We want to bid for a regional health authority's framework: a robot that scrubs and dries hospital and clinic floors by itself and puts out a disinfectant mist from a mast as it goes. Plan on 300 a year. The tender scores whole-life cost, so their own porters must be able to change the brush, rubbers and battery with ordinary hand tools. Aim for €15,000 in parts and assembly per machine, and keep all tooling together under €150,000.

It should cover 1,800 m² an hour (width times speed), scrub to within 80 mm of the wall on one side, and carry at least 55 L of clean water. A charge has to last 4 hours at an average draw of 650 W; their chargers are 24 V. The mist must leave at 1.7 m or higher, at about a litre an hour, for at least an hour per fill. The disinfectant is a mild peroxide solution. All work is indoors, on wet floors, at 5 to 35 °C.

The buildings set the size. Doors are 900 mm wide and 2,000 mm high, lift cars are 1,400 mm deep, and it has to turn round on the spot in a 2 m corridor. Ready to work it may weigh 320 kg, because of the older platform lifts. There are 5% ramps. Patients and visitors are about, so it must stop before it reaches anyone, from full speed and on a wet floor too, and it must pass IEC 63327. If it dies in a corridor, one person must be able to push it away.

The designer's answer:

**What the building and the floor ask for**

At 1.1 m/s, 1,800 m²/h needs a path of 1,800 / (3,600 × 1.1) = 0.455 m. A 510 mm brush leaves room for overlap.

For the drives I take a dry mass of 184 kg (estimate), 66 L of water and 4 L of disinfectant: 254 kg. On a 5% ramp, with 2% rolling resistance and 150 N allowed for brush and squeegee drag, the push is 254 × 9.81 × 0.07 + 150 = 324 N.

**One disc between three wheels**

| Choice | Taken | Alternative | Why it loses |
|---|---|---|---|
| Steering | two driven rear wheels, front castor | one driven and steered front wheel | adds a steering motor, slewing bearing and angle sensor, and turns no tighter |
| Brush | one 510 mm disc | two 255 mm discs | a second gearmotor and driver, to save length that we don't need |
| Tanks | two tanks inside a shell | one double-walled body | a two-part mould can't core it |
| Large covers | vacuum formed | injection moulded | tools this size would take most of the tooling budget |

The castor swivels 738 mm ahead of the axle, and the disc fits between. It sits 45 mm right of centre, so its edge reaches 300 mm from the centre line, past the skirt's 289 mm. A guard roller on the deck reaches 350 mm. Wall clearance is therefore 50 mm.

The squeegee is 790 mm wide, so that it gathers water in turns. Its own rollers reach 404 mm, but it swings 25° each way on an upright pin and gives way when a roller meets the wall. Two springs centre it again.

**Drives: what is needed and what is there**

| Axis | Needed | Available |
|---|---|---|
| Each wheel | 324 N × 0.1 m / 2 = 16 N m | 22 N m rated, 45 peak; gearbox 60 |
| Brush | 265 N × 0.3 × 0.19 m = 15 N m | 22 N m at 180 rpm |
| Deck lift | 220 N weight + about 60 N from springs = 280 N | 1,000 N |
| Squeegee lift | 80 N × 340 / 78 mm = 350 N, when raised | 1,000 N |

At 1.1 m/s a 200 mm wheel turns at 105 rpm; through 28:1 the motor runs at 2,940 rpm of its 3,000. Each brake holds 2 × 28 = 56 N m at the wheel. A latching lever at the rear releases each brake for pushing.

A 2,000 N shock on a wheel acts 46.5 mm outside the outer bearing's centre. That bends the 25 mm shaft with 93 N m, or 61 MPa. Tripled for the notch at its shoulder that is 183 MPa, under the 305 MPa yield of normalised C45. Half the robot's weight, at every turn, gives 113 MPa there; C45 endures about 250.

**A deck that floats and a blade that follows**

An actuator lifts the deck by 60 mm on four parallel links. On the floor the actuator only pulls, so the deck rests on its brush: 220 N of weight and about 45 N from two springs. It can sink a further 15 mm as the bristles wear.

The squeegee rocks 2° each way on a lengthwise pin and can drop 4° below level, for worn blades and ramp crests. Two small wheels limit how far the blades fold.

**Water high, battery low**

A 6 mm chassis plate carries two 8 mm rails for wheels, deck and squeegee. A 4 mm steel shelf bridges the battery and takes 1,180 N with both tanks full. The 12 kPa vacuum loads the recovery tank's broad wall with 0.442 × 0.56 m × 12 kPa = 3.0 kN, so three moulded tunnels tie its walls together.

A roof can move by 7 mm with moulding scatter and warmth. Strap and hoop therefore hold the tanks through 25 mm foam.

The recovery tank's level sensor stops the vacuum at about 39 L. Water dosed after that would stay on the floor, where people can slip. The control board must therefore shut the water valve 20 mm lower, at about 37 L, and the robot must drive on for 2 m with the vacuum running; the model lacks this so far. The room left is about 1.6 L; between brush and squeegee lies less than 0.1 L at the pump's 2 L/min and full speed.

**Mist above head height**

A submerged ultrasonic atomiser and a fan feed a 75 mm riser with four branches. Tank and mast stand on the lid, whose steel channel leads their load to the hinges, a gas spring and, when shut, two rubber stops. The branch tips reach 1,917 mm.

**Materials and processes at 300 a year**

| Pieces | Material | Process and what it asks |
|---|---|---|
| Body, water tanks | HDPE | rotational moulding; generous radii, openings cut afterwards |
| Mist tank | PP, which mild peroxide doesn't attack | rotational moulding |
| Lid, console, front cover | ABS | vacuum forming; draft, trimmed edges |
| Face panel | PC-ABS | vacuum forming, routed windows |
| Sensor housing, scanner hood | PC-ABS | injection moulding, simple two-part tools |
| Plinth, side pod, beacon bracket | ABS | injection moulding, likewise |
| Chassis, deck, links | S235 steel | laser, some bending, welding, powder coat |
| Skirts, electronics frame | DC01 steel | laser, press brake, powder coat |
| Squeegee bar and ribs | 5052 aluminium | laser, rolling, welding |
| Blades | natural rubber | die cut flat; clamping curves them |
| Rollers | acetal | turned |
| Riser, branches | PVC | sawn pipe |

Bought: wheels, castor, gearmotors, actuators, vacuum motor, pump, valve, sensors, computer, wheel drive, safety relay and a 24 V, 120 Ah lithium iron phosphate battery. Catalogue parts also suit the tender's spares list.

**Stopping without the computer**

Two scanners look out through the gap above the front skirt, and two step sensors look down through it. Their outputs go straight to the safety relay. The stop buttons, lid switch and bumper edge reach it through plain copper on the control board. Either relay contact stops the drives and lets the brakes close.

The longest stop is down a wet ramp. The 580 mm estimated on the level mean 1.1² / (2 × 0.58) = 1.04 m/s². A 5% ramp takes 0.05 × 9.81 = 0.49 m/s² of that, so the robot needs 1.1² / (2 × 0.55) = 1.1 m. The scanners' field must therefore reach 1,200 mm ahead of the bumper. It is still set to 600 mm, which leaves just 20 mm on the level.

The step sensors see just 630 mm ahead of the castor. Down ramps the computer must therefore hold the robot to 0.7 m/s, from which it stops in 0.7² / (2 × 0.55) = 0.45 m. This one limit isn't in the model yet, and does rest on the computer. If IEC 63327 doesn't allow that, the step sensors must look more than 1,100 mm ahead.

**Cables and hoses**

The control and power boards stand on the front of a steel frame behind the front cover, with its sheet between them and the tank outlets. The console's looms part at plugs on ledges under the lid. Water runs in 10 mm bore hose and suction in 35 mm. The drain hose falls all the way from the sump to the body's slot.

**Building and servicing it**

1. Weld the chassis; add castor, right skirt, squeegee lift, deck and wheel drives.
2. Fit pump, scanners and battery, then the tanks on their shelf and the electronics.
3. Lower the body over them; add left skirt, wheels, doors and the ready-wired top.
4. Close the front and hang the squeegee.

The battery slides out through the left door once its leads and one strap screw are off. The squeegee comes off once two hand knobs and its hose are undone; six screws then free each blade. For a new brush, four screws free the side wing, and the brush turns out of a bayonet.

**Check against the brief**

| Target | Verdict |
|---|---|
| 300 a year | processes chosen for it |
| 1,800 m²/h | met on the level: 0.51 × 1.1 × 3,600 = 2,020, without overlap; not met down ramps: 0.51 × 0.7 × 3,600 = 1,285; the buyer must say whether the rate applies there; if so, the step sensors must look more than 1,100 mm ahead |
| 80 mm from wall | met: 50 mm, or 56 mm with a worn brush |
| 55 L clean water | met: 66 L to the brim |
| 4 h at 650 W, 24 V | 2,880 Wh / 650 W = 4.4 h from a new battery run right down; to be tested. Below 2,600 / 2,880 = 90% of its capacity it misses, so the battery must grow or be changed by then |
| Mist at 1.7 m | met: lowest edge of the outlets about 1,900 mm |
| 1 L/h for 1 h | atomiser rated 1.5 L/h, about 2 L usable; output at the mast to be tested |
| 900 × 2,000 mm door | met: 808 mm over the rollers, 1,917 mm high |
| 1,400 mm lift | met: 1,200 mm straight, about 1,280 with the squeegee swung |
| Turn in 2 m | met: 1.78 m swept circle |
| 320 kg | 254 kg estimated; to be weighed |
| 5% ramp | drive torque met; wet grip falls short while scrubbing: 254 × 1.04 = 264 N by the stopping estimate, 324 N needed. It takes treads with more grip, or brush and squeegee raised (174 N); then to be tested |
| Stop before people | not met yet: on a wet floor 580 mm estimated on the level and 1,100 mm down a ramp, against a 600 mm field; to be set to 1,200 mm and tested |
| IEC 63327 | to be tested |
| Pushed by one person | brakes release by hand; effort to be tested |
| Hand-tool service | met, with hex keys and spanners; the 28 kg battery takes two people |
| Indoor climate, peroxide | to be tested |
| €15,000 and €150,000 | not costed; parts, assembly and tools must be priced before the bid; formed covers, laser-cut steel and catalogue drives serve both |

Trade-offs that I accept, except the stopping margins before people and steps, which stay open:
- Four hours needs vacuum and brush throttled on smooth floors. At full rating it is 2,880 / 1,250 = 2.3 h.
- Scrubbing ends with about 37 L in the recovery tank, so it may need emptying before the clean tank runs dry.
- Once the field reaches 1,200 mm, the wet stopping margin is only 100 mm at full speed down a ramp. If tests use it up, the field must reach further still or top speed must fall, but below 1,800 / (3,600 × 0.51) = 0.98 m/s we miss the 1,800 m²/h.
- Before a step the wet margin on the level is only 630 − 580 = 50 mm, and the scanners' field can't widen it: if tests use it up, top speed must fall. Down a ramp it hangs on the computer's limit, since full speed there needs 1,100 mm.
- With a field of 1,200 mm the robot halts more often among people, and it must creep over the last 1.2 m to a wall ahead.
- With the lid up, the mast lies back about 0.4 m behind the squeegee.
- The debris tray must be made to order for this tank.

design.py (build123d, millimetres) builds the pieces and their assembly, and ends with product, the parts list, where each made piece names the folder of its shop programs. Its other words: bodies: what moves as one, the first standing still; joins: how the copies of a body hold; joints: a tree, each at 0 in the pose drawn; stops: copies that meet at the end of a range; loops: pins that close a linkage; couples: gears, screws, belts and cables; rolls: how it runs on the floor; springs: their two ends; order: each copy with the way it comes from, and how far; show: about six seconds of the product at work; along: threaded on before the wire is fixed; carries: the load of its use; yearly: how many are made in a year; spec: the ratings, loads, sizes and flows of such a product; drives: what moves each axis; tools: tool points with their payload; unit: two parts of one bought reducer or screw; harnesses: wires and cables with their ends, holds and runs, cut to length. Part 1 of 6:

FILE: design.py
"""Autonomous scrubber-dryer with a disinfectant mist mast.

y runs rearward from the flat of the front skirt; -x is the robot's right, the side that it keeps to the wall.
Covers, tanks and chassis plates have that origin too; the other pieces have their own.
"""
import math
from collections import defaultdict
from functools import cache

from build123d import *

# An outline is a list of corners (u, v) or (u, v, radius).

ADD, CUT, KEEP = Mode.ADD, Mode.SUBTRACT, Mode.INTERSECT
SIDES = (1, -1)
VIEWS = {"x": (Plane.YZ, 1), "y": (Plane.XZ, -1), "z": (Plane.XY, 1)}


def sin(a):
    return math.sin(math.radians(a))


def cos(a):
    return math.cos(math.radians(a))


def tan(a):
    return math.tan(math.radians(a))


def rect(w, h, r=0, at=(0, 0)):
    return [(at[0] + a * w / 2, at[1] + b * h / 2, r) for a, b in ((-1, -1), (1, -1), (1, 1), (-1, 1))]


def span(u0, u1, v0, v1, r=0):
    return [(u0, v0, r), (u1, v0, r), (u1, v1, r), (u0, v1, r)]


def both(half):
    """A symmetric outline from its half at +u."""
    return [*half, *((-p[0], *p[1:]) for p in reversed(half))]


def grid(w, h, at=(0, 0)):
    return [p[:2] for p in rect(w, h, 0, at)]


def ring(r, n, start=0, at=(0, 0)):
    return [(at[0] + r * cos(start + 360 * k / n), at[1] + r * sin(start + 360 * k / n)) for k in range(n)]


# ---- Tank body
FLOOR_Z = 300  # top of the chassis plate
FLANK_X, FLANK_LEAN = 279, 1.1  # half width there, and the lean of the sides
TANK_WALL = 6
TANK_FRONT, TANK_BACK, TANK_TAIL, TANK_TOP = 283, 960, 1000, 1118
TANK_CORNER, HAUNCH_CORNER, TANK_EDGE = 50, 70, 10
TANK_SIDE = [(TANK_FRONT, FLOOR_Z - 40), (TANK_TAIL, FLOOR_Z - 40), (TANK_TAIL, 560, 150), (TANK_BACK, 665, 100), (TANK_BACK, TANK_TOP), (378, TANK_TOP, 100), (TANK_FRONT, 1062)]
SWAGE = [(1100, 200), (1100, 815), (490, 700, 170), (335, 200)]  # shallow step above the haunch
HAUNCH = [(1150, 150), (1150, 778), (520, 658, 150), (363, 150)]
ARCH = [(1100, 150), (1100, 575), (660, 530, 130), (535, 150)]
ARCH_PAD = [(945, 150), (935, 468, 50), (676, 452, 110), (584, 150)]
SWAGE_DEPTH, HAUNCH_RISE, ARCH_DEPTH, PAD_RISE = 8, 13, 11, 6
HOSE_RECESS = [(312, 535, 24), (366, 535, 24), (366, 875, 20), (388, 905, 20), (388, 1200), (312, 1200)]
RECESS_X = 218  # its floor
DRAIN_Y, DRAIN_Z, DRAIN_D, DRAIN_OUT, DRAIN_TOP = 339, 564, 34, 27, 1075
DRAIN_BORE, DRAIN_BEND, DRAIN_SLOT = 25, 70, rect(38, 62, 19, (DRAIN_Y, DRAIN_Z + 14))  # the hose bends into the body at the foot of the recess
CLAMP_Y, CLAMP_X, CLAMP_Z = 402, 247, 335  # pocket of the hold-down angle
POCKET_BROW, POCKET_BROW_RISE = span(330, 466, 372, 422, 24), 7
MARK, MARK_DEPTH, BODY_MARKS, LID_MARK = (32, 32, 6), 1, [(427, 1029, 0), (501, 336, HAUNCH_RISE)], (27, 344)  # square sunk pads on the right flank and on the lid's corner
# A two-part mould can't core a double wall, so the clean tank is a piece of its own inside the body
BODY_TOP = both([(194, 336, 22), (194, 397, 10), (230, 397, 22), (230, 937, 22)])  # openings
BODY_BOTTOM = both([(190, 297, 12), (238, 345, 20), (238, 988, 40)])
BODY_FRONT, BODY_REAR = span(-188, 188, 270, 660, 20), span(-172, 172, 270, 520, 20)
BODY_SIDE, DOOR, DOOR_T = span(483, 757, 270, 560, 15), span(460, 780, FLOOR_Z + 2, 583), 2  # the battery's way out on the left, and its door
BODY_BOLTS, POD_LEAD_HOLE = [(s * 254, 874) for s in (1, -1)], (-243, 505)
TAIL_LAMP_Z = 752

# ---- Front cover and face
SKIN = 3  # wall of the formed covers
COVER_FOOT, COVER_BACK, COVER_DRAFT = 349, 280, 1.5
KNEE, BROW = (42, 560), (66, 1003)
ROOF_SLOPE = 30.5
FACET_X, FACET_WAY = 222, (1, 0.6, -0.72)  # the slanted band round the face
WINDOW = [(166, 443, 30), (204, 560, 150), (204, 960, 500), (198, 1122, 6)]
MASK = [(46, 470, 30), (76, 812, 8), (202, 838, 22), (202, 912, 22), (100, 926, 60)]  # raised wings and nose
MASK_RISE, MASK_RUN = 10, 17
SHIELD = [(60, 842, 20), (108, 930, 40), (110, 1020, 200), (119, 1112, 8)]
SCOOP, SCOOP_DEPTH = [(20, 499, 10), (31, 513, 10), (27, 525, 7)], 4
EYE_X, EYE_Z, EYE_L, EYE_W = 143, 881, 86, 16
BAR_Z, BAR_L, BAR_W = 678, 254, 14
NAMEPLATE, NAMEPLATE_Z, NAMEPLATE_T = (209, 42), 391, 1.5
TAPE = 0.8  # adhesive foam tape under nameplate and grille
GRILLE_AT, GRILLE_SIZE = (182, 640), 114
TOP_SCANNER, LEVEL_CAMERA, COLOUR_CAMERA, CHIN_CAMERA = (0, 186, 1050), (0, 113, 1011), (0, 47, 951), (0, 40, 866)
FUNNEL_Y, CHIN, LENS_WALL, CROWN_RISE = 108.5, [(70, 830), (21, 879, 5)], [(45, 915), (52, 985)], 17  # the faces that cameras and scanner look through
MOULD_WALL, SPEAKER_HOLE = 2.5, 60
ROOT_R = MOULD_WALL / 2  # in a moulding's inside corners
GATE_W, GATE_H, GATE_IN = 8, 1.8, 1.5  # edge gate of the cups whose rim is their seat, and its reach into the wall
PANE, PANE_T, SEAL_T = (95, 27, 6), 1, 3  # they shut the sensors' windows
GUTTER_HALF, GUTTER_Y, GUTTER_Z, GUTTER_T = 221, (269, 299), (1101, 1117), 2

# ---- Lid and console
ROOF_Z, LID_HALF, LID_FLAT, LID_WAY = 1200, 267, 213, (1, -0.45, -1.4)
LID_STEP, LID_END, TONGUE_HALF = 675, 880, 165
CONSOLE_FRONT, CONSOLE_DRAFT = 680, 2
HINGE_X, HINGE_Y, HINGE_UP, LID_SWING, CONSOLE_FALL = 128, 883, 6, 80, 1
STAY_X, STAY_ENDS, STAY_W, STAY_PLUG_D = 206, ((515, 807), (660, 1181)), 10, 25  # pivots of the gas spring on shelf and lid
STAY_FEET, STAY_BOSS_L = [(13, s * 24) for s in (1, -1)], 10
LATCH_AT, LATCH_GRIP, LATCH_CAM, LATCH_TURN = (180, 600), 18, (45, 18, 3), 90  # quarter-turn lock on the left of the mist box; its cam's reach, width and thickness
KEEPER_X, LID_SWITCH_X, LID_SWITCH, LID_SWITCH_SEAT = 129, 50, (36, 26, 13), 6
LID_FRAME_HALF, LID_FRAME_Y, LID_FRAME_H, LID_FRAME_T = 160, 470, 26, 2.5
CONSOLE_FRAME_HALF, CONSOLE_POSTS, CONSOLE_POST = 181, [(s * 170, 17) for s in (1, -1)], (16, 13)
CONSOLE_SIDE = [*((y, ROOF_Z - (y - HINGE_Y) * math.tan(math.radians(CONSOLE_FALL))) for y in (600, 930)), (1085, 1015), (961, 820), (600, 806)]
CHEEK_EDGE = [(CONSOLE_FRONT - 6, 1150), (706, 1036, 50), (890, 846, 30), (985, 846)]
POD_AT, POD_TILT, POD_RISE, POD_LOOK = (818, 990), -47, 42, 28
BEACON_AT, BEACON_D, LEAD_AT = (243, 800, 1212), 72, (226, 748)
HANDLE_X, HANDLE_L, HANDLE_H, HANDLE_D, HANDLE_R = 168, 190, 58, 20, 32

# ---- Skirts
SKIRT_T, SKIRT_HALF, SKIRT_FLAT, SKIRT_FACET = 2, 277, 179, 58
SKIRT_Z = (72, 319)
SKIRT_BULGE = 12
BUMPER_H, BUMPER_OUT, BUMPER_END = 24, 32, 203
SONAR_Z, HEADLIGHT_Z = 261, 189

# ---- Mist unit
MIST_Y, MIST_W, MIST_L, MIST_H, MIST_R, MIST_T = 590, 234, 292, 295, 20, 1.2
BAND_W = 92
PLINTH_H, PLINTH_W, PLINTH_BLEND = 38, 18, (4, 8)
RISER_D, HEAD_D, HEAD_Z, HEAD_H = 75, 83, 1737, 123
BRANCH_D, BRANCH_L, BRANCH_RISE, HEAD_TURN = 20, 156, 35, -26

MIST_TANK, MIST_BOLTS, ATOMISER_D, CUP = (190, 250, 200), (212, 190), 70, (75, 25)
MIST_FAN, MIST_FILLER, MIST_LEVEL, MIST_GLAND, MIST_BOARD = (-38, -76), (44, -80), (62, -22), (-62, -22), (0, 80)  # the openings lie in front, above the liquid when the lid is up
MIST_FLOOR, MIST_COVER, MIST_LEAD = 2, 4, (40, 65)
RISER_FOOT, RISER_WALL, HEAD_SOCKET, LOCK_DROP = 183, 3, 60, 14

# ---- Chassis
PLATE_T, RAIL_X, RAIL_T = 6, 145, 8
PLAY = 0.5  # end play between welded faces
UNDER_Z = FLOOR_Z - PLATE_T
TAB_T, TAB_REACH = 3, 28
BAND_T, THIN, THICK = 1.5, 2, 3  # gauges of straps and brackets
EDGE_BREAK = 0.3  # on cut edges that a hand meets

# ---- Running gear
AXLE_Y, WHEEL_D, WHEEL_W, TRACK = 850, 200, 56, 500
AXLE_Z, RIM_D, CAP_SCREW_R, CAP_T = WHEEL_D / 2, 178, 81, 1.2
CASTOR_Y, CASTOR_H, CASTOR_D, CASTOR_TRAIL, CASTOR_BOLTS = 112, 135, 100, 35, (105, 80)
# Along a wheel's axis, outward from the rail's outer face
SHAFT_D, BEARING_D, BEARING_W, BEARINGS_AT, HOUSING_L, SPIGOT_D, DRIVE_BOLT_R = 25, 52, 15, (1.2, 43), 66, 60, 41
HUB_AT, SHAFT_ENDS, KEYS_AT, KEY_L = (72, 116), (-89, 115), (-46, 94), 32
SEAT_FIT, HOUSING_FIT = 0.01, 0.01  # interference of the bearings, 25 k5 and 52 K7: it takes 12 of their 13 to 28 um of C3 clearance
TREAD_AT = TRACK / 2 - WHEEL_W / 2 - RAIL_X - RAIL_T
MOTOR_X, MOTOR_D, MOTOR_Z, MOTOR_L, BRAKE_L, WHEEL_RATIO = 104, 76, 195, 125, 32, 28
MOTOR_BOLTS = (64, 64)
RELEASE_Z, RELEASE_SWING = 10, 15  # the brakes' hand release

# ---- Brush deck, drawn raised
DECK_AT, DECK_R, DECK_T, DECK_LIFT, BRUSH_WEAR = (-45, 480, 130), 265, 4, 60, 15
BRUSH_D, BRUSH_BOLTS, BRUSH_HUB_Z, LUG_R, BAYONET = 510, 92, -15, 40, 28
DETENTS = ring(LUG_R, 3, 100)  # three balls hold the bayonet shut with 2.7 N m; the brush's run-down asks 1.4
WATER_AT = (76, 0)
BLADE_CENTRE, BLADE_R, BLADE_ARC = (375, -95), 675, (154.5, 193.5)  # red side blade, on the deck
DECK_ROLLER, ROLLER_D, POST_H = (-262, 8), 86, 22
WING_W, WING_SCREWS, WING_KNOB = 110, [(-205, -125), (-238, -65), (-232, 85), (-165, 135)], (-265, -150)  # the blade's carrier comes off for a change of brush
WING_RIB_X, WING_RIB = -250, [(-210, 0), (-50, 0), (-50, 34, 6), (-210, 34, 12)]
PIN_D, BUSH_D, LINK_L, LINK_T, LINK_Y, LINK_ZS = 12, 14, 190, 6, 205, (155, 210)
PIN_HOLE, HOLDER_T = PIN_D + 0.4, 5
LINK_PLAY, LINK_TUBE, LINK_TUBE_AT = 1, (20, 3), 80  # a cross tube joins each pair of links into a frame; end play at each bush's flange
LINK_X = RAIL_X - LINK_PLAY - 1 - LINK_T / 2
LINK_SWING, LINK_SINK = (math.degrees(math.asin((DECK_LIFT / 2 + more) / LINK_L)) for more in (0, BRUSH_WEAR))  # above and below level
TOWER_Y, TOWER_X = LINK_Y + math.sqrt(LINK_L**2 - DECK_LIFT**2 / 4), LINK_X - LINK_T / 2 - 1 - LINK_PLAY
# Springs: outside diameter, wire, coils, free length between the hooks' wires
DECK_SPRING, SPRING_XS = (24, 3, 40, 162), (-116, 116)  # 1.9 N/mm: 81 N each on the floor, which with the deck's 220 N gives 27 kg on the brush; 113 N raised
RAM_Z, RAM_SHUT, RAM_HALF = 430, 185, 22

# ---- Squeegee, sizes as it stands on the floor; it is drawn raised
SQUEEGEE_W, SQUEEGEE_Y, SQUEEGEE_RAISE, SQUEEGEE_SWING = 790, 598, 12, 25
RIB_RS, RIB_T, BLADE_T, STRAP_T, BAR_ZS, ARM_T = (506, 546), 6, 3, 2, (58, 66), 8
LIFT_PIVOT, SWING_Y, YOKE_PIN, YOKE_HALF, STOP_R, SQUEEGEE_RAM_Y = (785, 100), 828, (900, 220), 20, 22, 885  # the actuator's end switch lies 4 past the raised position
SWING_PIN_D, SWING_BUSH_D, SWING_PLAY = 20, 23, 1.2  # the end play takes up raw plate, sawn bar, weld and coat, 1.0 at worst
CENTRING_SPRING = (20, 2.5, 28, 106)  # 2.3 N/mm: the pair centres the raised bar with 15 N m a radian, against 4 from its weight
TAIL_R, TAIL_EYE, ANCHOR_EYE, ANCHOR_OUT = 58, 9, 4, 10  # the eyes that they hook into
ROLL_AT, ROLL_BLOCK, ROLL_STOP, SQUEEGEE_ROLL = (1040, 99), (70, 40), (22, 10), 2  # the bar rocks on a lengthwise pin, 14 up or down at its tips
PITCH_SCREWS, PITCH_DROP, PITCH_SET = (10, 40), 9, 2  # the rear screws clamp in slots, which set the blades' pitch by 4 degrees each way
SHIM_T = 1  # between each lug and the roll block; 0.5 to 1.5, chosen at fitting
SUPPORT_AT, SUPPORT_D, HOSE_BORE = (256, 1138), 64, 40
SUPPORT_HOLES = [(0, 0), (10, 2)]  # the wheel is moved up as the blades wear
BLADE_FOLD, SQUEEGEE_SINK = 3, 4  # the blades fold over by 3 before the wheels bear; the arm can sink further, for worn blades and the crest of a ramp
SUPPORT_Z = SUPPORT_D / 2 + BLADE_FOLD

# ---- Inside the body
BATTERY, BATTERY_Y, STRAP_X = (340, 250, 235), 620, 186
SHELF_Z, SHELF_HALF, SHELF_Y, SHELF_T = 600, 225, (410, 925), 4
CLEAN_WALL, DIRTY_WALL, CLEAN_H, DIRTY_H = 5, 6, 544, 560
CLEAN_Y, CLEAN_W, CLEAN_L, DIRTY_Y, DIRTY_W, DIRTY_L = 520, 376, 360, 819, 442, 230  # 66 L and 48 L to the brim
# Moulding scatter and warmth move a tank's roof by up to 7 and its sides by 3: strap and hoop stand clear of that, and hold through thick foam.
FOAM_PAD, CUSHION_T, TANK_PLAY, STRAP_R, HOOP_R = (90, 24), 25, 3, 32, 36
SUMP, SUMP_H, OUTLET_DROP, OUTLET_L = (100, 110, 25), 10, 20, 48
TANK_STRAP_Y, TANK_STRAP_X, HOOP_YS, HOOP_BOLTS = 600, 206, (812, 886, 912), [(y, SHELF_Z - 26) for y in (826, 898)]
FILLER_AT, FILLER_D, CLEAN_LEVEL, CLEAN_OUTLET, LID_BUFFERS = (0, -51), 70, (150, -115), (100, 0), [(s * 135, 34) for s in (1, -1)]
TRAY, TRAY_H, TRAY_T = span(-227, 110, -116, 14, 25), 18, 2  # round the filler, out over the tank's right side
OVERFLOW_AT, OVERFLOW_OUT, OVERFLOW_D, OVERFLOW_BORE, TAIL_L = (-205, -80), (-188, 388), 20, 16, 36
HATCH, HATCH_AT, DIRTY_LEVEL, DIRTY_OUTLET = (240, 122), (0, -21), (183, -5), (-142, 0)
SUCTION_PIPE, VACUUM_PIPE, PIPE_D, PIPE_L, VACUUM_MOUNT_R, MOUNT_H = (-60, 11), (90, 11), HOSE_BORE, 527, 86, 25
HOSE_STUB, VACUUM_OUTLET, ELBOW_R, SOCKET_L, EXHAUST_L = 30, (48, 96, -32), 34, 22, 240
INLET_BORE, INLET_H, INLET_GAP = 46, 20, 3  # the motor's inlet tube, and the room under the standpipe's end
PIPE_WALL, HATCH_T, FOAM_T, PAD_T, GASKET_T, SQUEEZED = 2, 6, 10, 8, 5, 0.7  # foam is squeezed by 30%
WELD_NUTS, NUT_HOLE = {4: (9, 3.5), 6: (11, 5)}, {4: 6, 6: 8}  # DIN 929: across flats and height; the hole for its collar
CLINCH_D, CLINCH_H, CLINCH_HOLE = 7.9, 2, 5.4  # self-clinching nut M4, and the hole for its shank
LIP_GRIP = 0.08  # push fits with a rubber lip ring, drawn squeezed
FILTER_AT, PUMP_AT, VALVE_AT, PORT_H = (100, 335), (122, 430), (30, 430), 20
FRAME_Y, FRAME_T, FRAME_HALF, FRAME_TOP = 268, 2, 245, 1040
PANEL_Y, HOSE_HOLE, ISOLATOR_AT, CHARGE_AT = TANK_TAIL + THIN, (0, 390), (60, 465), (60, 385)
HOSE_SLOT = (60, 120)
PEG_ZS, PEG_IN, PEG_T, FOOT_AT, FOOT_T = (420, 985), 45, 10, (162, 22), 15
SCANNER_AT = (229, 105)
STEP_AT, STEP_LOOK, STEP_SENSOR = (172, 60, 380), 35, (21, 32, 12)  # these look down through the scanner gap, at the floor 630 ahead of the castor
STUD_PLAY = 1  # under the head of the battery strap's stud


# ======== Sketches and features

def corners(points):
    """Each corner, anticlockwise: its place, the ways in and out, and its radius."""
    if sum(a[0] * b[1] - a[1] * b[0] for a, b in zip(points, [*points[1:], points[0]])) < 0:
        points = points[::-1]
    at = [Vector(*p[:2]) for p in points]
    return [(p, (p - at[k - 1]).normalized(), (at[(k + 1) % len(at)] - p).normalized(), (*points[k], 0)[2]) for k, p in enumerate(at)]


def inset(points, by):
    """The outline moved inward; radii follow."""
    moved = []
    for p, a, b, r in corners(points):
        q = p + Vector(-a.Y - b.Y, a.X + b.X) * (by / (1 + a.dot(b)))
        moved.append((q.X, q.Y, max(r - by * math.copysign(1, a.cross(b).Z), 0.5) if r else 0))
    return moved


def sketch(points):
    """The face inside an outline."""
    if isinstance(points, Face):
        return points
    arcs = []
    for p, a, b, r in corners(points):
        half = a.get_angle(b) / 2
        arcs.append((p - a * r * tan(half), p + (b - a).normalized() * r * (1 / cos(half) - 1), p + b * r * tan(half)) if r else (p,))
    edges = []
    for arc, following in zip(arcs, [*arcs[1:], arcs[0]]):
        if len(arc) == 3:
            edges.append(Edge.make_three_point_arc(*arc))
        if (following[0] - arc[-1]).length > 1e-5:
            edges.append(Edge.make_line(arc[-1], following[0]))
    return Face(Wire(edges))


def disc(d, at=(0, 0)):
    return Face(Wire.make_circle(d / 2, Plane(origin=at)))


def slot(length, width, at=(0, 0)):
    return rect(length, width, min(length, width) / 2, at)


def folded(line, t):
    """Section of bent sheet: the metal lies left of the line, whose corners give the inside radius if it isn't t."""
    at, near, far = [Vector(*p[:2]) for p in line], [], []
    for k, p in enumerate(at):
        r = (*line[k], t)[2]
        a = (p - at[k - 1] if k else at[1] - p).normalized()
        b = (at[k + 1] - p).normalized() if k < len(at) - 1 else a
        q, turn = p + Vector(-a.Y - b.Y, a.X + b.X) * (t / (1 + a.dot(b))), a.cross(b).Z
        radii = (0, 0) if abs(turn) < 1e-6 else (r + t, r) if turn > 0 else (r, r + t)
        near.append((p.X, p.Y, radii[0]))
        far.append((q.X, q.Y, radii[1]))
    return near + far[::-1]


def sector(r0, r1, a0, a1):
    """Part of a ring about the origin, between two angles."""
    inner, outer = ([(r * cos(a), r * sin(a)) for a in (a0, (a0 + a1) / 2, a1)] for r in (r0, r1))
    return Face(Wire([Edge.make_line(inner[0], outer[0]), Edge.make_three_point_arc(*outer), Edge.make_line(outer[2], inner[2]), Edge.make_three_point_arc(*inner[::-1])]))


def pads(view, shapes, a, b, mode=ADD):
    """Extrudes outlines from a to b along an axis ("x", "y", "z") or a plane's normal."""
    plane, sign = VIEWS[view] if isinstance(view, str) else (view, 1)
    faces = [plane.offset(sign * a) * sketch(shape) for shape in shapes]
    return extrude(faces, amount=abs(b - a), dir=plane.z_dir * math.copysign(1, sign * (b - a)), mode=mode)


def pad(view, shape, a, b, mode=ADD):
    return pads(view, [shape], a, b, mode)


def holes(view, d, places, a, b):
    return pads(view, [disc(d, at) for at in places], a, b, CUT)


def bores(d, seats, a, b):
    """Holes along the z axes of several locations."""
    extrude([at * Pos(0, 0, a) * disc(d) for at in seats], amount=b - a, mode=CUT)


def turned(profile, mode=ADD, at=Location()):
    """Revolves an outline of (radius, z) about z."""
    return revolve(at * (Plane.XZ * sketch(profile)), Axis.Z.located(at), mode=mode)


def slanted(points, x, way, side, mode=KEEP):
    """A side outline that stands at x and runs along a slanted way: it bevels that side of a cover."""
    way = Vector(side * way[0], *way[1:])
    return extrude(Pos(way * -700) * (Plane.YZ.offset(side * x) * sketch(points)), amount=900 * way.length, dir=way.normalized(), mode=mode)


def relief(plane, points, foot, top, run, w=0, mode=ADD, root=8):
    """A boss (top above foot) or a dent with sloping flanks, w under the skin; root: how far the flanks run on past the foot."""
    way, slope = math.copysign(1, top - foot), run / abs(top - foot)
    shift = way * w * (math.hypot(1, slope) - slope)
    ends = ((foot - way * root - w, shift - root * slope), (top - w, shift + run))
    return loft([plane.offset(h) * sketch(inset(points, by)) for h, by in ends], ruled=True, mode=mode)


def tapered(view, points, a, b, by_a, by_b, mode=ADD):
    """An outline with draft: moved inward by by_a at a, and by by_b at b."""
    plane, sign = VIEWS[view]
    return loft([plane.offset(sign * h) * sketch(inset(points, by)) for h, by in ((a, by_a), (b, by_b))], ruled=True, mode=mode)


def gate_land(y):
    """A small upright flat, at which the gate is cut off, on the outer foot of a cup that stands on z = 0 and ends at y."""
    pad("y", span(-GATE_W / 2, GATE_W / 2, 0, GATE_H), y - math.copysign(GATE_IN, y), y)


def hexagon(flats, at=(0, 0)):
    return ring(flats / 2 / cos(30), 6, 0, at)


def creases(part, angle=3):
    """The edges at which two faces meet at more than that angle, each with its faces."""
    sides = defaultdict(list)
    for face in part.faces():
        for edge in face.edges():
            sides[edge].append(face)
    return {e: f for e, f in sides.items() if len(f) == 2 and f[0].normal_at(e @ 0.5).get_angle(f[1].normal_at(e @ 0.5)) > angle}


def notches(part, angle=50):
    """The creases that are inside corners."""
    return [e for e, (a, b) in creases(part, angle).items() if a.normal_at(e @ 0.5).cross(b.normal_at(e @ 0.5)).dot(e % 0.5) < 0]


def break_edges(part, t, drilled=()):
    """Chamfers the cut edges on both faces of sheet that is t thick, except at drilled or tapped holes of the named sizes."""
    broad = lambda face: 2 * face.area / sum(e.length for e in face.edges()) > 1.5 * t
    mouth = lambda e: e.is_closed and round(e.length / math.pi, 1) in drilled
    chamfer([e for e, faces in creases(part, 45).items() if any(map(broad, faces)) and not mouth(e)], EDGE_BREAK)


def seat(at, way, x=None):
    """A location at a point, with its z along way."""
    return Plane(origin=at, x_dir=x, z_dir=way).location


def across(place):
    """The like location on the other side of the robot."""
    p = Plane(place)
    flip = lambda v: Vector(-v.X, v.Y, v.Z)
    return seat(flip(p.origin), flip(p.z_dir), -flip(p.x_dir))


def flank_x(z):
    return FLANK_X - (z - FLOOR_Z) * tan(FLANK_LEAN)


def flank(y=0, draft=0):
    """The plane of the side at +x, turned about its line at y so that it narrows rearward by draft; u is y, v is z."""
    return Plane(origin=(flank_x(0) + y * tan(draft), 0, 0), x_dir=(-tan(draft), 1, 0), z_dir=(1, tan(draft), tan(FLANK_LEAN)))


# ======== Skin. A *_form(w) is the solid that lies w under a cover's outer face.

FLANK, COVER_SIDE, CHEEK = flank(), flank(COVER_BACK, -COVER_DRAFT), flank(CONSOLE_FRONT, CONSOLE_DRAFT).offset(2)
FACE_LEAN = (BROW[0] - KNEE[0]) / (BROW[1] - KNEE[1])
FACE = Plane(origin=(0, KNEE[0] - KNEE[1] * FACE_LEAN, 0), x_dir=(1, 0, 0), z_dir=(0, -1, FACE_LEAN)).offset(-SKIN)  # the black panel's cheeks
DASH_WAY = Vector(0, CONSOLE_SIDE[1][1] - CONSOLE_SIDE[2][1], CONSOLE_SIDE[2][0] - CONSOLE_SIDE[1][0])
DASH = Plane(origin=(Vector(0, *CONSOLE_SIDE[1]) + Vector(0, *CONSOLE_SIDE[2])) / 2, x_dir=(-1, 0, 0), z_dir=DASH_WAY)


def slope_z(y):
    return BROW[1] + (y - BROW[0]) * tan(ROOF_SLOPE)


def face_side(w):
    return inset([(2, 300), (2, 428, 120), (*KNEE, 120), (*BROW, 150), (330, slope_z(330)), (330, 300)], w)


@cache
def cover_form(w):
    band = inset([(KNEE[0] - 1500 * FACE_LEAN, KNEE[1] - 1500), (*BROW, 150), (1200, slope_z(1200)), (1200, KNEE[1] - 1500)], 1.2 * w)
    with BuildPart() as form:
        pad("x", face_side(w), -300, 300)
        for s in SIDES:
            slanted([(y, z - 0.2 * w, r) for y, z, r in band], FACET_X, FACET_WAY, s)
        wall = COVER_SIDE.offset(-w)
        for plane in (wall, Plane(across(wall.location))):
            split(bisect_by=plane, keep=Keep.BOTTOM)
        fillet([e for e in creases(form.part) if (e @ 0.5).Y < 320 and (e @ 0.5).Z > 310], 16 - w)
    return form.part


def make_front_cover():
    with BuildPart() as cover:
        add(cover_form(0))
        pad("x", span(-10, COVER_BACK, COVER_FOOT, 1200), -300, 300, KEEP)
        add(cover_form(SKIN), mode=CUT)
        pad("y", both(WINDOW), -10, 300, CUT)
        bores(SPEAKER_HOLE, [GRILLE_SEAT], -10, 5)
    return cover.part


GRILLE_SEAT = across(COVER_SIDE.location * Pos(*GRILLE_AT))
FACE_RIM = both([(168, 432, 36), (213, 560, 150), (213, 1150)])
LIGHTS = [(s * EYE_X, EYE_Z, EYE_L, EYE_W) for s in SIDES] + [(0, BAR_Z, BAR_W, BAR_L)]
TOOLING_HOLES = grid(416, 360, (0, 760))  # under the front cover
FACE_WINDOWS = [both(SHIELD), *(slot(w + 1, h + 1, (x, z)) for x, z, w, h in LIGHTS)]


@cache
def face_form(w):
    with BuildPart() as form:
        relief(FACE, both(MASK), 0, MASK_RISE, MASK_RUN, w, root=2)
        pad("x", face_side(SKIN + w), -240, 240)
        relief(FACE, both(SCOOP), 0, -SCOOP_DEPTH, SCOOP_DEPTH, w, CUT, root=30)
    return form.part


def make_face_panel():
    with BuildPart() as panel:
        add(face_form(0))
        pad("y", FACE_RIM, -10, COVER_BACK, KEEP)
        add(face_form(SKIN), mode=CUT)
        pads("y", FACE_WINDOWS, -10, 300, CUT)
        holes("y", 4, TOOLING_HOLES, 0, 100)
    return panel.part


DOWN_CAMERA = seat(CHIN_CAMERA, (0, -1, -1), (1, 0, 0))
HOUSING_RIM = inset(both(SHIELD), 4)  # at y = 100; it has 1 degree of draft
HOOD_SEAT = Pos(0, TOP_SCANNER[1], SHIELD[-1][1] - 3.9 + (TOP_SCANNER[1] - 100) * tan(1)) * Rot(1, 0, 0)


@cache
def housing_form(w):
    tiers = [  # side outline, front outline
        (face_side(-10), both([(94, 958, 18), (97, 1020, 200), (106, 1140, 8)])),
        (face_side(-CROWN_RISE), both([(84, 974, 14), (90, 1140, 8)])),
        ([*LENS_WALL, (200, 985), (200, 915)], both([(77, 936, 8), (87, 966, 5)])),
        ([*CHIN, (58, 936), (200, 936), (200, 830)], both([(50, 850, 8), (86, 922, 6)])),
    ]
    with BuildPart() as form:
        pad("x", face_side(w - 3), -130, 130)
        for side, front in tiers:
            with BuildPart() as tier:
                pad("x", inset(side, w), -130, 130)
                tapered("y", front, 0, 300, w + 100 * tan(1), w - 200 * tan(1), KEEP)
                if w:
                    rear = tier.part.bounding_box().max.Y
                    fillet([e for e in creases(tier.part) if (e @ 0.5).Y < rear - 1], ROOT_R)
        tapered("y", HOUSING_RIM, 0, 300, w + 100 * tan(1), w - 200 * tan(1), KEEP)
        mouths = [(55, span(-80, 80, 982, 1032, 8)), (FUNNEL_Y + w, span(-50, 50, 998, 1024, 5))]  # the level camera looks out of this funnel
        loft([Plane.XZ.offset(-y) * sketch(inset(mouth, -w)) for y, mouth in mouths], ruled=True, mode=CUT)
    return form.part


@cache
def housing_skin():
    """The housing's outer form, standing on the face of its bonding flange."""
    with BuildPart() as skin:
        pad("x", face_side(2 * SKIN), -200, 200)
        add(housing_form(0))
        fillet(notches(skin.part), ROOT_R)
    return skin.part


def make_sensor_housing():
    with BuildPart() as housing:
        for flange in (both([(119, 936, 6), (129, 1113, 6)]), inset(both(SHIELD), 2.5)):
            tapered("y", flange, 0, 300, 1, -3)
        add(housing_skin(), mode=KEEP)
        add(housing_form(MOULD_WALL), mode=CUT)
        pad("x", face_side(2 * SKIN + MOULD_WALL), -150, 150, CUT)
        split(bisect_by=Plane.XZ.offset(-FRAME_Y))
        level, *windows = [rect(90, 19, 4, (0, LEVEL_CAMERA[2])), disc(17, (0, COLOUR_CAMERA[2])), rect(88, 15, 5, (0, CHIN_CAMERA[2])), both([(32, 1064, 30), (32, 1102, 3)])]
        with BuildPart():  # a collar carries the level camera's window back to its pane
            tapered("y", level, 80, FUNNEL_Y + MOULD_WALL, -MOULD_WALL - 0.6, -MOULD_WALL)
            pad("x", face_side(2 * SKIN + 1), -150, 150, KEEP)
        fillet(notches(housing.part), ROOT_R)
        tapered("y", level, 80, 120, 0.4, -0.3, CUT)
        pads("y", windows, 0, 260, CUT)
    return housing.part


def under_roof(depth):
    """The plane that lies so deep under the sloping roof; it looks inward, and its y runs down the slope from the brow."""
    return Plane(origin=(0, *BROW), x_dir=(1, 0, 0), z_dir=(0, sin(ROOF_SLOPE), -cos(ROOF_SLOPE))).offset(depth)


def behind(a, b, z):
    """On the inside of the housing's wall from a to b, at the height z, looking inward."""
    wall = Plane(origin=(0, *a[:2]), x_dir=(1, 0, 0), z_dir=(0, b[1] - a[1], a[0] - b[0])).offset(MOULD_WALL)
    return seat(wall.intersect(Axis((0, 0, z), (0, 1, 0))), wall.z_dir, (1, 0, 0))


PANE_SEATS = [behind((FUNNEL_Y, 0), (FUNNEL_Y, 1), LEVEL_CAMERA[2]), behind(*CHIN, CHIN_CAMERA[2])]
LENS_SEAL_SEAT = behind(*LENS_WALL, COLOUR_CAMERA[2])
CROWN = under_roof(MOULD_WALL - CROWN_RISE)
SCANNER_SEAL_SEAT = seat(CROWN.intersect(Axis(TOP_SCANNER, (0, 0, 1))), CROWN.z_dir, (1, 0, 0))


def make_camera_pane():
    """Bonded all round behind a depth camera's window"""
    with BuildPart() as pane:
        pad("z", rect(*PANE), 0, PANE_T)
    return pane.part


def make_lens_seal():
    """It grips the colour camera's barrel"""
    return tube(22, 4.3, SEAL_T)


def make_scanner_seal():
    """Under the housing's roof, it hugs the top scanner below its beam and closes over its cap"""
    with BuildPart() as seal:
        pad("z", span(-40, 40, -32, 58, 6), 0, SEAL_T)
        with BuildSketch():
            Ellipse(25.5, 29.5)
            split(bisect_by=Plane.XZ.offset(19.5), keep=Keep.BOTTOM)
        extrude(amount=SEAL_T, mode=CUT)
    return seal.part


def gutter_section():
    (front, back), (floor, rim), t = GUTTER_Y, GUTTER_Z, GUTTER_T
    roof = lambda y, depth: (y, slope_z(y) - depth / cos(ROOF_SLOPE))
    return [(front, floor), (back, floor), (back, rim), (back - t, rim), (back - t, floor + t), (front + t, floor + t),
            roof(front + t, 2 * SKIN + t), roof(COVER_BACK, 2 * SKIN + t), roof(COVER_BACK, 2 * SKIN), roof(front, 2 * SKIN)]


def make_gutter():
    """Bonded under the face's rear edge, it catches what runs off the lid and sheds it at both sides, behind the electronics frame"""
    with BuildPart() as gutter:
        pad("x", gutter_section(), -GUTTER_HALF, GUTTER_HALF)
    return gutter.part


def hood_form(w):
    plans = [(0, both([(46, -40, 38), (40, 58, 10)])), (54, both([(23, -17, 19), (20, 32, 9)]))]
    with BuildPart() as form:
        loft([Plane.XY.offset(z - w * bool(z)) * sketch(inset(plan, w * (0.7 if z else 1.1))) for z, plan in plans], ruled=True)
        fillet(form.edges().group_by(Axis.Z)[-1], 6 - w)
    return form.part


def make_scanner_hood():
    with BuildPart() as hood:
        add(hood_form(0))
        add(hood_form(MOULD_WALL), mode=CUT)
        gate_land(hood.part.bounding_box().max.Y)
    return hood.part


def tank_block(w, out, corner):
    """Half of the plain body, its side moved out by out."""
    with BuildPart() as block:
        pad("x", inset(TANK_SIDE, w), 0, 320)
        split(bisect_by=FLANK.offset(out - w), keep=Keep.BOTTOM)
        fillet([e for e in creases(block.part) if (e @ 0.5).X > 200 and (e @ 0.5).Y > 940], corner - w)
        fillet([e for e in creases(block.part) if (e @ 0.5).X > 1 and (e @ 0.5).Z > FLOOR_Z], TANK_EDGE - w)
    return block.part


@cache
def flank_form(w):
    """Half of the body, with swage, haunch and arch."""
    with BuildPart() as haunch:
        relief(FLANK, HAUNCH, -SWAGE_DEPTH, HAUNCH_RISE + 4, 52, w, root=50)
        add(tank_block(w, HAUNCH_RISE, HAUNCH_CORNER), mode=KEEP)
    with BuildPart() as arch:
        relief(FLANK, ARCH, HAUNCH_RISE, HAUNCH_RISE - ARCH_DEPTH, 34, w, root=2)
        relief(FLANK, ARCH_PAD, HAUNCH_RISE - ARCH_DEPTH, HAUNCH_RISE - ARCH_DEPTH + PAD_RISE, 12, w, CUT, root=2)
    with BuildPart() as form:
        add(tank_block(w, 0, TANK_CORNER))
        relief(FLANK, SWAGE, 0, -SWAGE_DEPTH, 36, w, CUT, root=2)
        add(haunch.part)
        add(arch.part, mode=CUT)
    return form.part


def sunk_pad(place, w):
    relief(Plane(across(place)), rect(*MARK), 0, -MARK_DEPTH, 2.5, w, CUT, root=1)


@cache
def tank_form(w):
    with BuildPart() as pocket:
        pad("x", inset(span(CLAMP_Y - 50, CLAMP_Y + 50, 200, 362, 14), -w), CLAMP_X - w, 320)
        fillet(pocket.edges().group_by(Axis.X)[0], 5 + w)
    with BuildPart() as recess:
        pad("x", inset(HOSE_RECESS, -w), -320, w - RECESS_X)
        fillet(recess.edges().group_by(Axis.X)[-1], 5 + w)
    with BuildPart() as ledge:
        pad("x", span(550, 1200, 700, TANK_TOP - w), 0, 320)
        split(bisect_by=CHEEK.offset(-SKIN - w), keep=Keep.BOTTOM)
        fillet(ledge.edges().group_by(Axis.Z)[-1].sort_by(Axis.X)[-1], TANK_EDGE - w)
    with BuildPart() as rebate:  # seat of the console
        relief(CHEEK, inset([(630, 1300), *CHEEK_EDGE[1:3], (1100, CHEEK_EDGE[3][1]), (1100, 1300)], -30), 9, -SKIN - 12, 56, w, root=2)
        add(ledge.part, mode=CUT)
    with BuildPart() as form:
        add(flank_form(w))
        add(rebate.part, mode=CUT)
        split(bisect_by=Plane.XY.offset(FLOOR_Z + w))
        fillet([e for e in form.edges().group_by(Axis.Z)[0] if (e @ 0.5).X > 1], TANK_EDGE - w)
        add(pocket.part, mode=CUT)
        fillet([e for e in creases(form.part, 45) if (e @ 0.5).X > 200 and (e @ 0.5).Z < 370 and abs((e @ 0.5).Y - CLAMP_Y) < 60], 8 - w)
        relief(FLANK, POCKET_BROW, -SWAGE_DEPTH, POCKET_BROW_RISE, 20, w, root=1)
        mirror(about=Plane.YZ)
        add(recess.part, mode=CUT)
        fillet([e for e in creases(form.part, 50) if (e @ 0.5).X < -200 and (e @ 0.5).Z > 500 and (e @ 0.5).Y < 400], 9 - w)
        for at in BODY_MARKS:
            sunk_pad(FLANK.location * Pos(*at), w)
    return form.part


def pair(place):
    return [place, across(place)]


CHEEK_SCREWS = pair(CHEEK.location * Pos(742, 1094)) + pair(CHEEK.location * Pos(895, 880))
CLAMP_SCREWS = pair(seat((CLAMP_X, CLAMP_Y, CLAMP_Z), (1, 0, 0)))
HOSE_CLIP = seat((-RECESS_X, DRAIN_Y, 978), (-1, 0, 0), (0, 1, 0))
POD_SEAT = across(CHEEK.location * Pos(*POD_AT) * Rot(0, 0, POD_TILT))
POD_FACE = Pos(0, 2, POD_RISE) * Rot(POD_LOOK, 0, 0)
POD_SCREWS = [(s * 102, 0) for s in SIDES]
DOOR_SCREWS = [FLANK.location * Pos(*p) for p in ((472, 340, HAUNCH_RISE), (560, 572, HAUNCH_RISE), (740, 572, HAUNCH_RISE), (768, 340, HAUNCH_RISE - ARCH_DEPTH + PAD_RISE))]
PANEL_SCREWS = [seat((x, TANK_TAIL, z), (0, 1, 0)) for x, z in grid(368, 180, (0, 415))]
STAY_PLUG = seat((flank_x(STAY_ENDS[0][1]), *STAY_ENDS[0]), FLANK.z_dir)  # a driver reaches the gas spring's foot here
BODY_TIES = {f"{name}{k}": seat((x, y, TANK_TOP), (0, 0, 1), (0, 1, 0)) for name, x in (("console", 240), ("data", -240)) for k, y in ((2, 440), (3, 660))}
TAIL_TIES = {f"tail{k}": seat((s * 130, TANK_BACK, 730), (0, 1, 0), (1, 0, 0)) for k, s in enumerate(SIDES, 1)}
TAIL_LAMPS = pair(FLANK.location * Pos(TANK_BACK - TANK_CORNER, TAIL_LAMP_Z, -TANK_CORNER) * Rot(0, 61, 0) * Pos(0, 0, TANK_CORNER))


def make_tank_body():
    with BuildPart() as body:
        add(tank_form(0))
        add(tank_form(TANK_WALL), mode=CUT)
        pad("z", BODY_TOP, TANK_TOP - 34, TANK_TOP + 1, CUT)
        pad("z", BODY_BOTTOM, FLOOR_Z - 1, FLOOR_Z + TANK_WALL + 1, CUT)
        pad("y", BODY_FRONT, TANK_FRONT - 1, TANK_FRONT + 16, CUT)
        pad("y", BODY_REAR, TANK_TAIL - 14, TANK_TAIL + 1, CUT)
        pad("x", BODY_SIDE, 230, 320, CUT)
        pad("x", DRAIN_SLOT, -RECESS_X - 2, 8 - RECESS_X, CUT)
        holes("z", 7, BODY_BOLTS, FLOOR_Z - 1, FLOOR_Z + 8)
        holes("z", 16, [POD_LEAD_HOLE], TANK_TOP - 8, TANK_TOP + 1)
        bores(7, [*CHEEK_SCREWS, *CLAMP_SCREWS, *DOOR_SCREWS, *PANEL_SCREWS, HOSE_CLIP * Pos(31, 0), *BODY_TIES.values(), *TAIL_TIES.values()], -12, 1)
        bores(5, [POD_SEAT * Pos(*p) for p in POD_SCREWS], -12, 1)
        bores(STAY_PLUG_D, [STAY_PLUG], -12, 1)
        bores(20, [POD_SEAT], -12, 1)
        bores(16, TAIL_LAMPS, -12, 10)
    return body.part


def make_battery_door():
    """It follows the left flank"""
    with BuildPart() as door:
        add(flank_form(-DOOR_T))
        pad("x", DOOR, 230, 320, KEEP)
        add(flank_form(0), mode=CUT)
        bores(6.6, DOOR_SCREWS, -1, DOOR_T + 1)
    return door.part


@cache
def lid_form(w):
    side = [(-500, slope_z(-500)), (BROW[0] + (ROOF_Z - BROW[1]) / tan(ROOF_SLOPE), ROOF_Z, 90), (1500, ROOF_Z), (1500, -200), (-500, -200)]
    with BuildPart() as form:
        pad("x", inset(side, w), -290, 290)
        pad("x", span(255, LID_END + 30, 1040, 1300), -300, 300, KEEP)
        for s in SIDES:
            slanted([(y - 0.18 * w, z - 1.72 * w, *r) for y, z, *r in side], LID_FLAT, LID_WAY, s)
        fillet([e for e in creases(form.part) if all(abs(abs((e @ t).X) - LID_FLAT) < 8 for t in (0, 1)) and abs((e @ 0.5).X) > 100], 24 - w)
        (out, y), way, rise = LID_MARK, Vector(LID_WAY), Vector(0, 1, tan(ROOF_SLOPE))
        sunk_pad(seat(Vector(LID_FLAT, y, slope_z(y)) + way * out, way.cross(rise), rise), w)
    return form.part


LID_NOTCHES = [span(s * TONGUE_HALF, s * 300, LID_STEP, LID_END + 30, 12) for s in SIDES]
CONSOLE_NOTCH = both([(TONGUE_HALF + 4, 640), (TONGUE_HALF + 4, LID_END + 6, 14)])
STAY_NOTCH = slot(24, 80, (STAY_X, CONSOLE_FRONT + 8))  # the gas spring leans in here when the lid is up
CHEEK_TRIM = [*CHEEK_EDGE[:2], (915, 820), (650, 820), (650, 1150)]
CHEEK_VENT = slot(12, 110, (912, 1048))
CHEEK_CUT = Plane(origin=(215, 0, 0), x_dir=(tan(CONSOLE_DRAFT), 1, 0), z_dir=(1, -tan(CONSOLE_DRAFT), -tan(FLANK_LEAN)))  # a cheek is trimmed with the other one on the table
SHOULDER = Plane(origin=(LID_FLAT, CONSOLE_FRONT, ROOF_Z), x_dir=(0, 1, -0.05), z_dir=(-LID_WAY[2], 0.05, 1))
AERIAL_SEAT = across(SHOULDER.location * Pos(190, -22))
HINGES = [Pos(s * HINGE_X, HINGE_Y, ROOF_Z + HINGE_UP) for s in SIDES]
LEAF_SCREWS = [(s * 11, 22) for s in SIDES]
LID_SCREWS = [h * Pos(x, -y, -HINGE_UP) for h in HINGES for x, y in LEAF_SCREWS]
HINGE_SCREWS = [h * Rot(-CONSOLE_FALL, 0, 0) * Pos(x, y, -HINGE_UP) for h in HINGES for x, y in LEAF_SCREWS]
UNDER_HINGES = Pos(0, HINGE_Y, ROOF_Z + HINGE_UP) * Rot(-CONSOLE_FALL, 0, 0) * Pos(0, 0, -HINGE_UP - SKIN)  # the console's inner face
SCREEN_SEAT, KEY_SEAT = DASH.location * Pos(0, 38), DASH.location * Pos(0, -72)
STOP_SEATS = [DASH.location * Pos(s * 95, -72) for s in SIDES]
SCREEN_LEAD = SCREEN_SEAT * Pos(0, -45)
SCREEN_SCREWS = [SCREEN_SEAT * Pos(*p) for p in grid(75, 75)]  # VESA 75
HANDLE_SCREWS = [DASH.location * Pos(*p) for p in grid(2 * HANDLE_X, HANDLE_L)]
MIST = Pos(0, MIST_Y, ROOF_Z)
LATCH = Pos(*LATCH_AT, ROOF_Z) * Rot(0, 0, LATCH_TURN)  # drawn open, as the lid is lowered; locked, the cam lies 17 under the keeper's lip


def make_lid():
    with BuildPart() as lid:
        add(lid_form(0))
        pad("z", span(-LID_HALF, LID_HALF, TANK_FRONT, LID_END), 1000, 1300, KEEP)
        add(lid_form(SKIN), mode=CUT)
        pads("z", LID_NOTCHES, 1000, 1300, CUT)
        holes("z", 6.6, grid(*MIST_BOLTS, (0, MIST_Y)), ROOF_Z - 5, ROOF_Z + 1)
        bores(5.5, LID_SCREWS, -5, 1)
        bores(22.5, [LATCH], -5, 1)
    return lid.part


@cache
def console_form(w):
    with BuildPart() as form:
        pad("x", inset(CONSOLE_SIDE, w), -300, 300)
        quarter = Plane(origin=(258, 955, 1000), z_dir=(1, 0.5, 0))
        for plane in (CHEEK, SHOULDER, quarter):
            for cut in (plane.offset(-w), Plane(across(plane.offset(-w).location))):
                split(bisect_by=cut, keep=Keep.BOTTOM)
        fillet([e for e in creases(form.part) if (e @ 0.5).Y > 620], 18 - w)
    return form.part


def make_console():
    with BuildPart() as trim:
        pads(CHEEK_CUT, [CHEEK_TRIM, CHEEK_VENT], -32, 30)
        mirror(about=Plane.YZ)
    with BuildPart() as console:
        add(console_form(0))
        pad("x", span(CONSOLE_FRONT, 1200, CHEEK_EDGE[-1][1], 1300), -300, 300, KEEP)
        add(console_form(SKIN), mode=CUT)
        add(trim.part, mode=CUT)
        pads("z", [CONSOLE_NOTCH, STAY_NOTCH, disc(14, BEACON_AT[:2]), disc(14, LEAD_AT)], 1120, 1300, CUT)
        bores(6.6, CHEEK_SCREWS + HANDLE_SCREWS, -5, 1)
        bores(5.5, HINGE_SCREWS, -5, 1)
        bores(9, [UNDER_HINGES * Pos(*p) for p in CONSOLE_POSTS], -1, 5)
        bores(4.5, SCREEN_SCREWS + [POD_SEAT * Pos(*p) for p in POD_SCREWS], -5, 1)
        bores(22.5, [*STOP_SEATS, KEY_SEAT, SCREEN_LEAD], -5, 1)  # IEC 60947-5-1 mounting holes
        bores(20, [POD_SEAT], -5, 1)
        bores(12.5, [AERIAL_SEAT], -5, 1)
    return console.part


def pod_form(w):
    with BuildPart() as form:
        loft([sketch(inset(rect(226, 92, 20), 1.1 * w)), POD_FACE * Pos(0, 0, -w) * sketch(inset(rect(192, 60, 14), 0.7 * w))], ruled=True)
        fillet(form.faces().sort_by(Axis.Z)[-1].edges(), 5 - w)
        for x, y in POD_SCREWS:
            tapered("z", rect(30, 10, 4.5, (x + math.copysign(10, x), y)), MOULD_WALL - w, 70, -w, -w - 2, CUT)
    return form.part


def make_side_pod():
    with BuildPart() as pod:
        add(pod_form(0))
        add(pod_form(MOULD_WALL), mode=CUT)
        pad("z", rect(166, 40 * cos(POD_LOOK) + 2.5, 6, (0, 2.6)), 15, 70, CUT)
        holes("z", 4.5, POD_SCREWS, 0, MOULD_WALL)
        gate_land(pod.part.bounding_box().min.Y)
    return pod.part

def plinth_form(w):
    """The collar round the mist box, open in front for the box's joining band."""
    box = rect(MIST_W + 1, MIST_L + 4, MIST_R + 2)
    with BuildPart() as form:
        tapered("z", box, 0, PLINTH_H - w, w - PLINTH_W - 1, w - PLINTH_W + 0.5)
        tapered("z", box, 0, PLINTH_BLEND[1], w - PLINTH_W - 1 - PLINTH_BLEND[0], w - PLINTH_W)  # its foot flares into the lid
        tapered("z", box, 0, PLINTH_H - w, -w, -w - 1, CUT)
        tapered("z", rect(BAND_W + 2, 60, 0, (0, -MIST_L / 2)), 0, PLINTH_H - w, -w, -w - 1, CUT)
        fillet(form.edges().group_by(Axis.Z)[-1], 4 - w)
    return form.part


def make_plinth():
    with BuildPart() as plinth:
        add(plinth_form(0))
        add(plinth_form(SKIN), mode=CUT)
        gate_land(plinth.part.bounding_box().max.Y)
    return plinth.part


# ======== Face fittings

def light_seat(x, z, w, h):
    """On the back of the raised mask, looking out, with its x along the lens."""
    rise = MASK_RISE - SKIN
    return FACE.location * Pos(x, z * math.hypot(1, FACE_LEAN) - (rise + SKIN / 2) * FACE_LEAN, rise) * Rot(0, 0, 90 * (h > w))


CARRIER_H, LENS_T = 12, 5


def lens(length, width):
    with BuildPart() as part:
        pad("z", slot(length, width), 0, LENS_T)
    return part.part


def make_eye_lens():
    return lens(EYE_L, EYE_W)


def make_bar_lens():
    return lens(BAR_L, BAR_W)


def carrier_screws(length):
    return [(s * (length / 2 - 14), s * 10) for s in SIDES]


def light_carrier(length):
    """Light well between a lens and its board"""
    with BuildPart() as carrier:
        pad("z", rect(length - 4, 28, 6), -CARRIER_H, 0)
        pad("z", slot(length - 12, 9), -CARRIER_H, 0, CUT)
        holes("z", 2.3, carrier_screws(length), -CARRIER_H, 0)
    return carrier.part


def make_eye_carrier():
    return light_carrier(EYE_L)


def make_bar_carrier():
    return light_carrier(BAR_L)


LID_MAGNET = Pos(LID_SWITCH_X, TANK_STRAP_Y, ROOF_Z - SKIN - LID_FRAME_T) * Rot(180, 0, 0)
LID_SWITCH_SCREWS = [(s * 11, 0) for s in SIDES]
STRAP_TOP = SHELF_Z + CLEAN_H + CUSHION_T * SQUEEZED + THICK


def make_latch_keeper():
    """Spot welded onto the clean tank's strap; the lock's cam turns under its lip"""
    lip = ROOF_Z - LATCH_GRIP - STRAP_TOP
    with BuildPart() as keeper:
        pad("y", folded([(-30, 0), (0, 0), (0, lip), (23, lip)], THIN), -20, 20)
    return keeper.part


def make_lid_frame():
    """A channel under the lid that carries the mist unit to hinges and gas spring"""
    x, top, t = LID_FRAME_HALF, ROOF_Z - SKIN, LID_FRAME_T
    with BuildPart() as frame:
        pad("y", folded([(x, top - LID_FRAME_H), (x, top), (-x, top), (-x, top - LID_FRAME_H)], t), LID_FRAME_Y, HINGE_Y - 12)
        pads("z", [span(-110, 20, MIST_Y - 45, MIST_Y + 45, 15), rect(220, 90, 15, (0, HINGE_Y - 105))], top - t, top, CUT)
        pad("x", span(LATCH_AT[1] - LATCH_CAM[0], LATCH_AT[1] + 14, top - 40, ROOF_Z - LATCH_GRIP + 2, 3), x - t, x, CUT)  # the lock's cam swings through here
        holes("z", 3, [xy(LID_MAGNET * Pos(*p)) for p in LID_SWITCH_SCREWS], top - t, top)
        holes("z", 6.6, grid(*MIST_BOLTS, (0, MIST_Y)), top - t, top)
        holes("z", 5.5, [xy(at) for at in LID_SCREWS], top - t, top)
        holes("x", PIN_D + 0.2, [STAY_ENDS[1]], -x, x)
    return frame.part


STAY_BAR_L = STAY_X - STAY_W / 2 + LID_FRAME_HALF + 5


def make_stay_bar():
    """Welded through both flanges of the lid frame; the gas spring pushes on its end"""
    with BuildPart() as bar:
        pad("z", disc(PIN_D), -STAY_BAR_L, 0)
        blind_thread(6, 12, Location())
    return bar.part


def make_stay_bracket():
    """On the shelf, beside the clean tank"""
    pivot = STAY_ENDS[0][1] - SHELF_Z
    with BuildPart() as bracket:
        pad("y", folded([(0, pivot + 12), (0, 0), (24, 0)], THICK), -34, 34)
        pad("x", both([(34, -1), (34, 25), (13, pivot + 12, 10)]), 0, 30, KEEP)
        holes("z", 6.6, STAY_FEET, 0, THICK)
        holes("x", PIN_D + 0.2, [(0, pivot)], 0, THICK)
    return bracket.part


def make_stay_boss():
    """Welded through the stay bracket: the pivot screw's shoulder seats on its face, and leaves the eye 0.4 of play"""
    with BuildPart() as boss:
        pad("z", disc(PIN_D), -STAY_BOSS_L, 0)
        holes("z", 6, [(0, 0)], -STAY_BOSS_L, 0)
    return boss.part


def make_console_frame():
    """Behind the console it ties handles and hinges to the posts of the tank hoop"""
    dash = DASH.offset(-SKIN)
    front, low = (UNDER_HINGES * Pos(0, 5)).position, dash.from_local_coords((0, -HANDLE_L / 2 - 12))
    knee = dash.intersect(Axis(front, Plane(UNDER_HINGES).y_dir))
    with BuildPart() as frame:
        pad("x", folded([(low.Y, low.Z), (knee.Y, knee.Z, 8 * THICK), (front.Y, front.Z)], THICK), -CONSOLE_FRAME_HALF, CONSOLE_FRAME_HALF)
        pad(dash, span(-135, 135, -92, 82, 15), -THICK, 0, CUT)
        bores(6.6, HANDLE_SCREWS, -8, 0)
        bores(5.5, HINGE_SCREWS, -8, 0)
        bores(9, [UNDER_HINGES * Pos(*p) for p in CONSOLE_POSTS], -5, 1)
    return frame.part


def make_console_post():
    with BuildPart() as post:
        turned(span(4, CONSOLE_POST[0] / 2, -CONSOLE_POST[1], 0))
    return post.part


def make_nameplate():
    with BuildPart() as plate:
        pad("z", rect(*NAMEPLATE, 3), 0, NAMEPLATE_T)
    return plate.part


def make_speaker_grille():
    with BuildPart() as grille:
        pad("z", rect(GRILLE_SIZE, GRILLE_SIZE, 18), 0, 2)
        holes("z", 3, [(0, 0), *ring(8, 6), *ring(16, 12), *ring(24, 18)], 0, 2)
    return grille.part


def make_cover_foot():
    """Bonded inside the front cover; it stands on the chassis plate."""
    with BuildPart() as foot:
        pad("x", [(-14, 0), (14, 0), (14, 50), (-8, 105), (2 + SKIN - FOOT_AT[1], 105), (2 + SKIN - FOOT_AT[1], 50), (-14, 44)], -FOOT_T / 2, FOOT_T / 2)
        holes("z", 7, [(0, 0)], 0, 14)
    return foot.part


PEG_SEATS = [place for z in PEG_ZS for place in (COVER_SIDE.location * Pos(FRAME_Y - 3, z, -SKIN), across(COVER_SIDE.location * Pos(FRAME_Y - 3, z, -SKIN)) * Rot(0, 0, 180))]


def make_cover_peg():
    """Bonded inside the front cover; its tongue enters the electronics frame"""
    tongue = [(u, s * v - PEG_IN) for s in (-1, 1) for u, v in ((0, 5), (9, 5), (14, 3))[::-s]]
    with BuildPart() as peg:
        pad("y", [(0, 0), (-45, 0), (-45, -5), (-10, -PEG_IN - 9), (0, -PEG_IN - 9), *tongue], -PEG_T / 2, PEG_T / 2)
    return peg.part


BEACON_BLOCK, BEACON_DROP = span(-40, 44, -42, 42, 10), 72
BEACON_SIDE = [(-85, 40), (85, 40), (85, 4), (15, -BEACON_DROP), (-85, -BEACON_DROP)]  # its outer wall is cut back on a slant


def beacon_form(w):
    with BuildPart() as form:
        tapered("z", BEACON_BLOCK, -w, -120, w, w - 2)
        fillet(form.edges().group_by(Axis.Z)[-1], ROOT_R + MOULD_WALL - w)
    return form.part


def beacon_room():
    """What lies above the bracket's rim, which follows the console's shoulder."""
    with BuildPart() as room:
        pad("y", BEACON_SIDE, -85, 85)
        add(Pos(*(-v for v in BEACON_AT)) * console_form(0), mode=CUT)
    return room.part


def make_beacon_bracket():
    with BuildPart() as bracket:
        add(beacon_form(0))
        add(beacon_form(MOULD_WALL), mode=CUT)
        add(beacon_room(), mode=KEEP)
        holes("z", 12.5, [(0, 0)], -MOULD_WALL, 0)
    return bracket.part


def make_handle():
    with BuildPart() as handle:
        with BuildLine(Plane.YZ):
            FilletPolyline((-HANDLE_L / 2, 0), (-HANDLE_L / 2, HANDLE_H), (HANDLE_L / 2, HANDLE_H), (HANDLE_L / 2, 0), radius=HANDLE_R)
        with BuildSketch():
            with Locations((0, -HANDLE_L / 2)):
                Circle(HANDLE_D / 2)
        sweep()
        for s in SIDES:
            blind_thread(6, 12, Pos(0, s * HANDLE_L / 2) * FLIP)
    return handle.part


# ======== Chassis and skirts

FLIP = Rot(180, 0, 0)
PITCH = {3: 0.5, 4: 0.7, 5: 0.8, 6: 1, 8: 1.25, 10: 1.5, 12: 1.75}


def blind_thread(d, depth, at):
    """A tapped hole into -z, over its drilled core."""
    r, floor = (d - PITCH[d]) / 2, -depth - 3 * PITCH[d]
    turned([(0, 0), (d / 2, 0), (d / 2, -depth), (r, -depth), (r, floor), (0, floor - r * tan(31))], CUT, at)


def on_skirt(x, y, z, way):
    """A place on a skirt's outer face, looking out, with its y upward."""
    return seat((x, y, z), (*way, 0), (-way[1], way[0], 0))


def on_facet(along, z):
    run = Vector(SKIRT_HALF - SKIRT_FLAT, SKIRT_FACET).normalized()
    return on_skirt(SKIRT_FLAT + run.X * along, run.Y * along, z, (run.Y, -run.X))
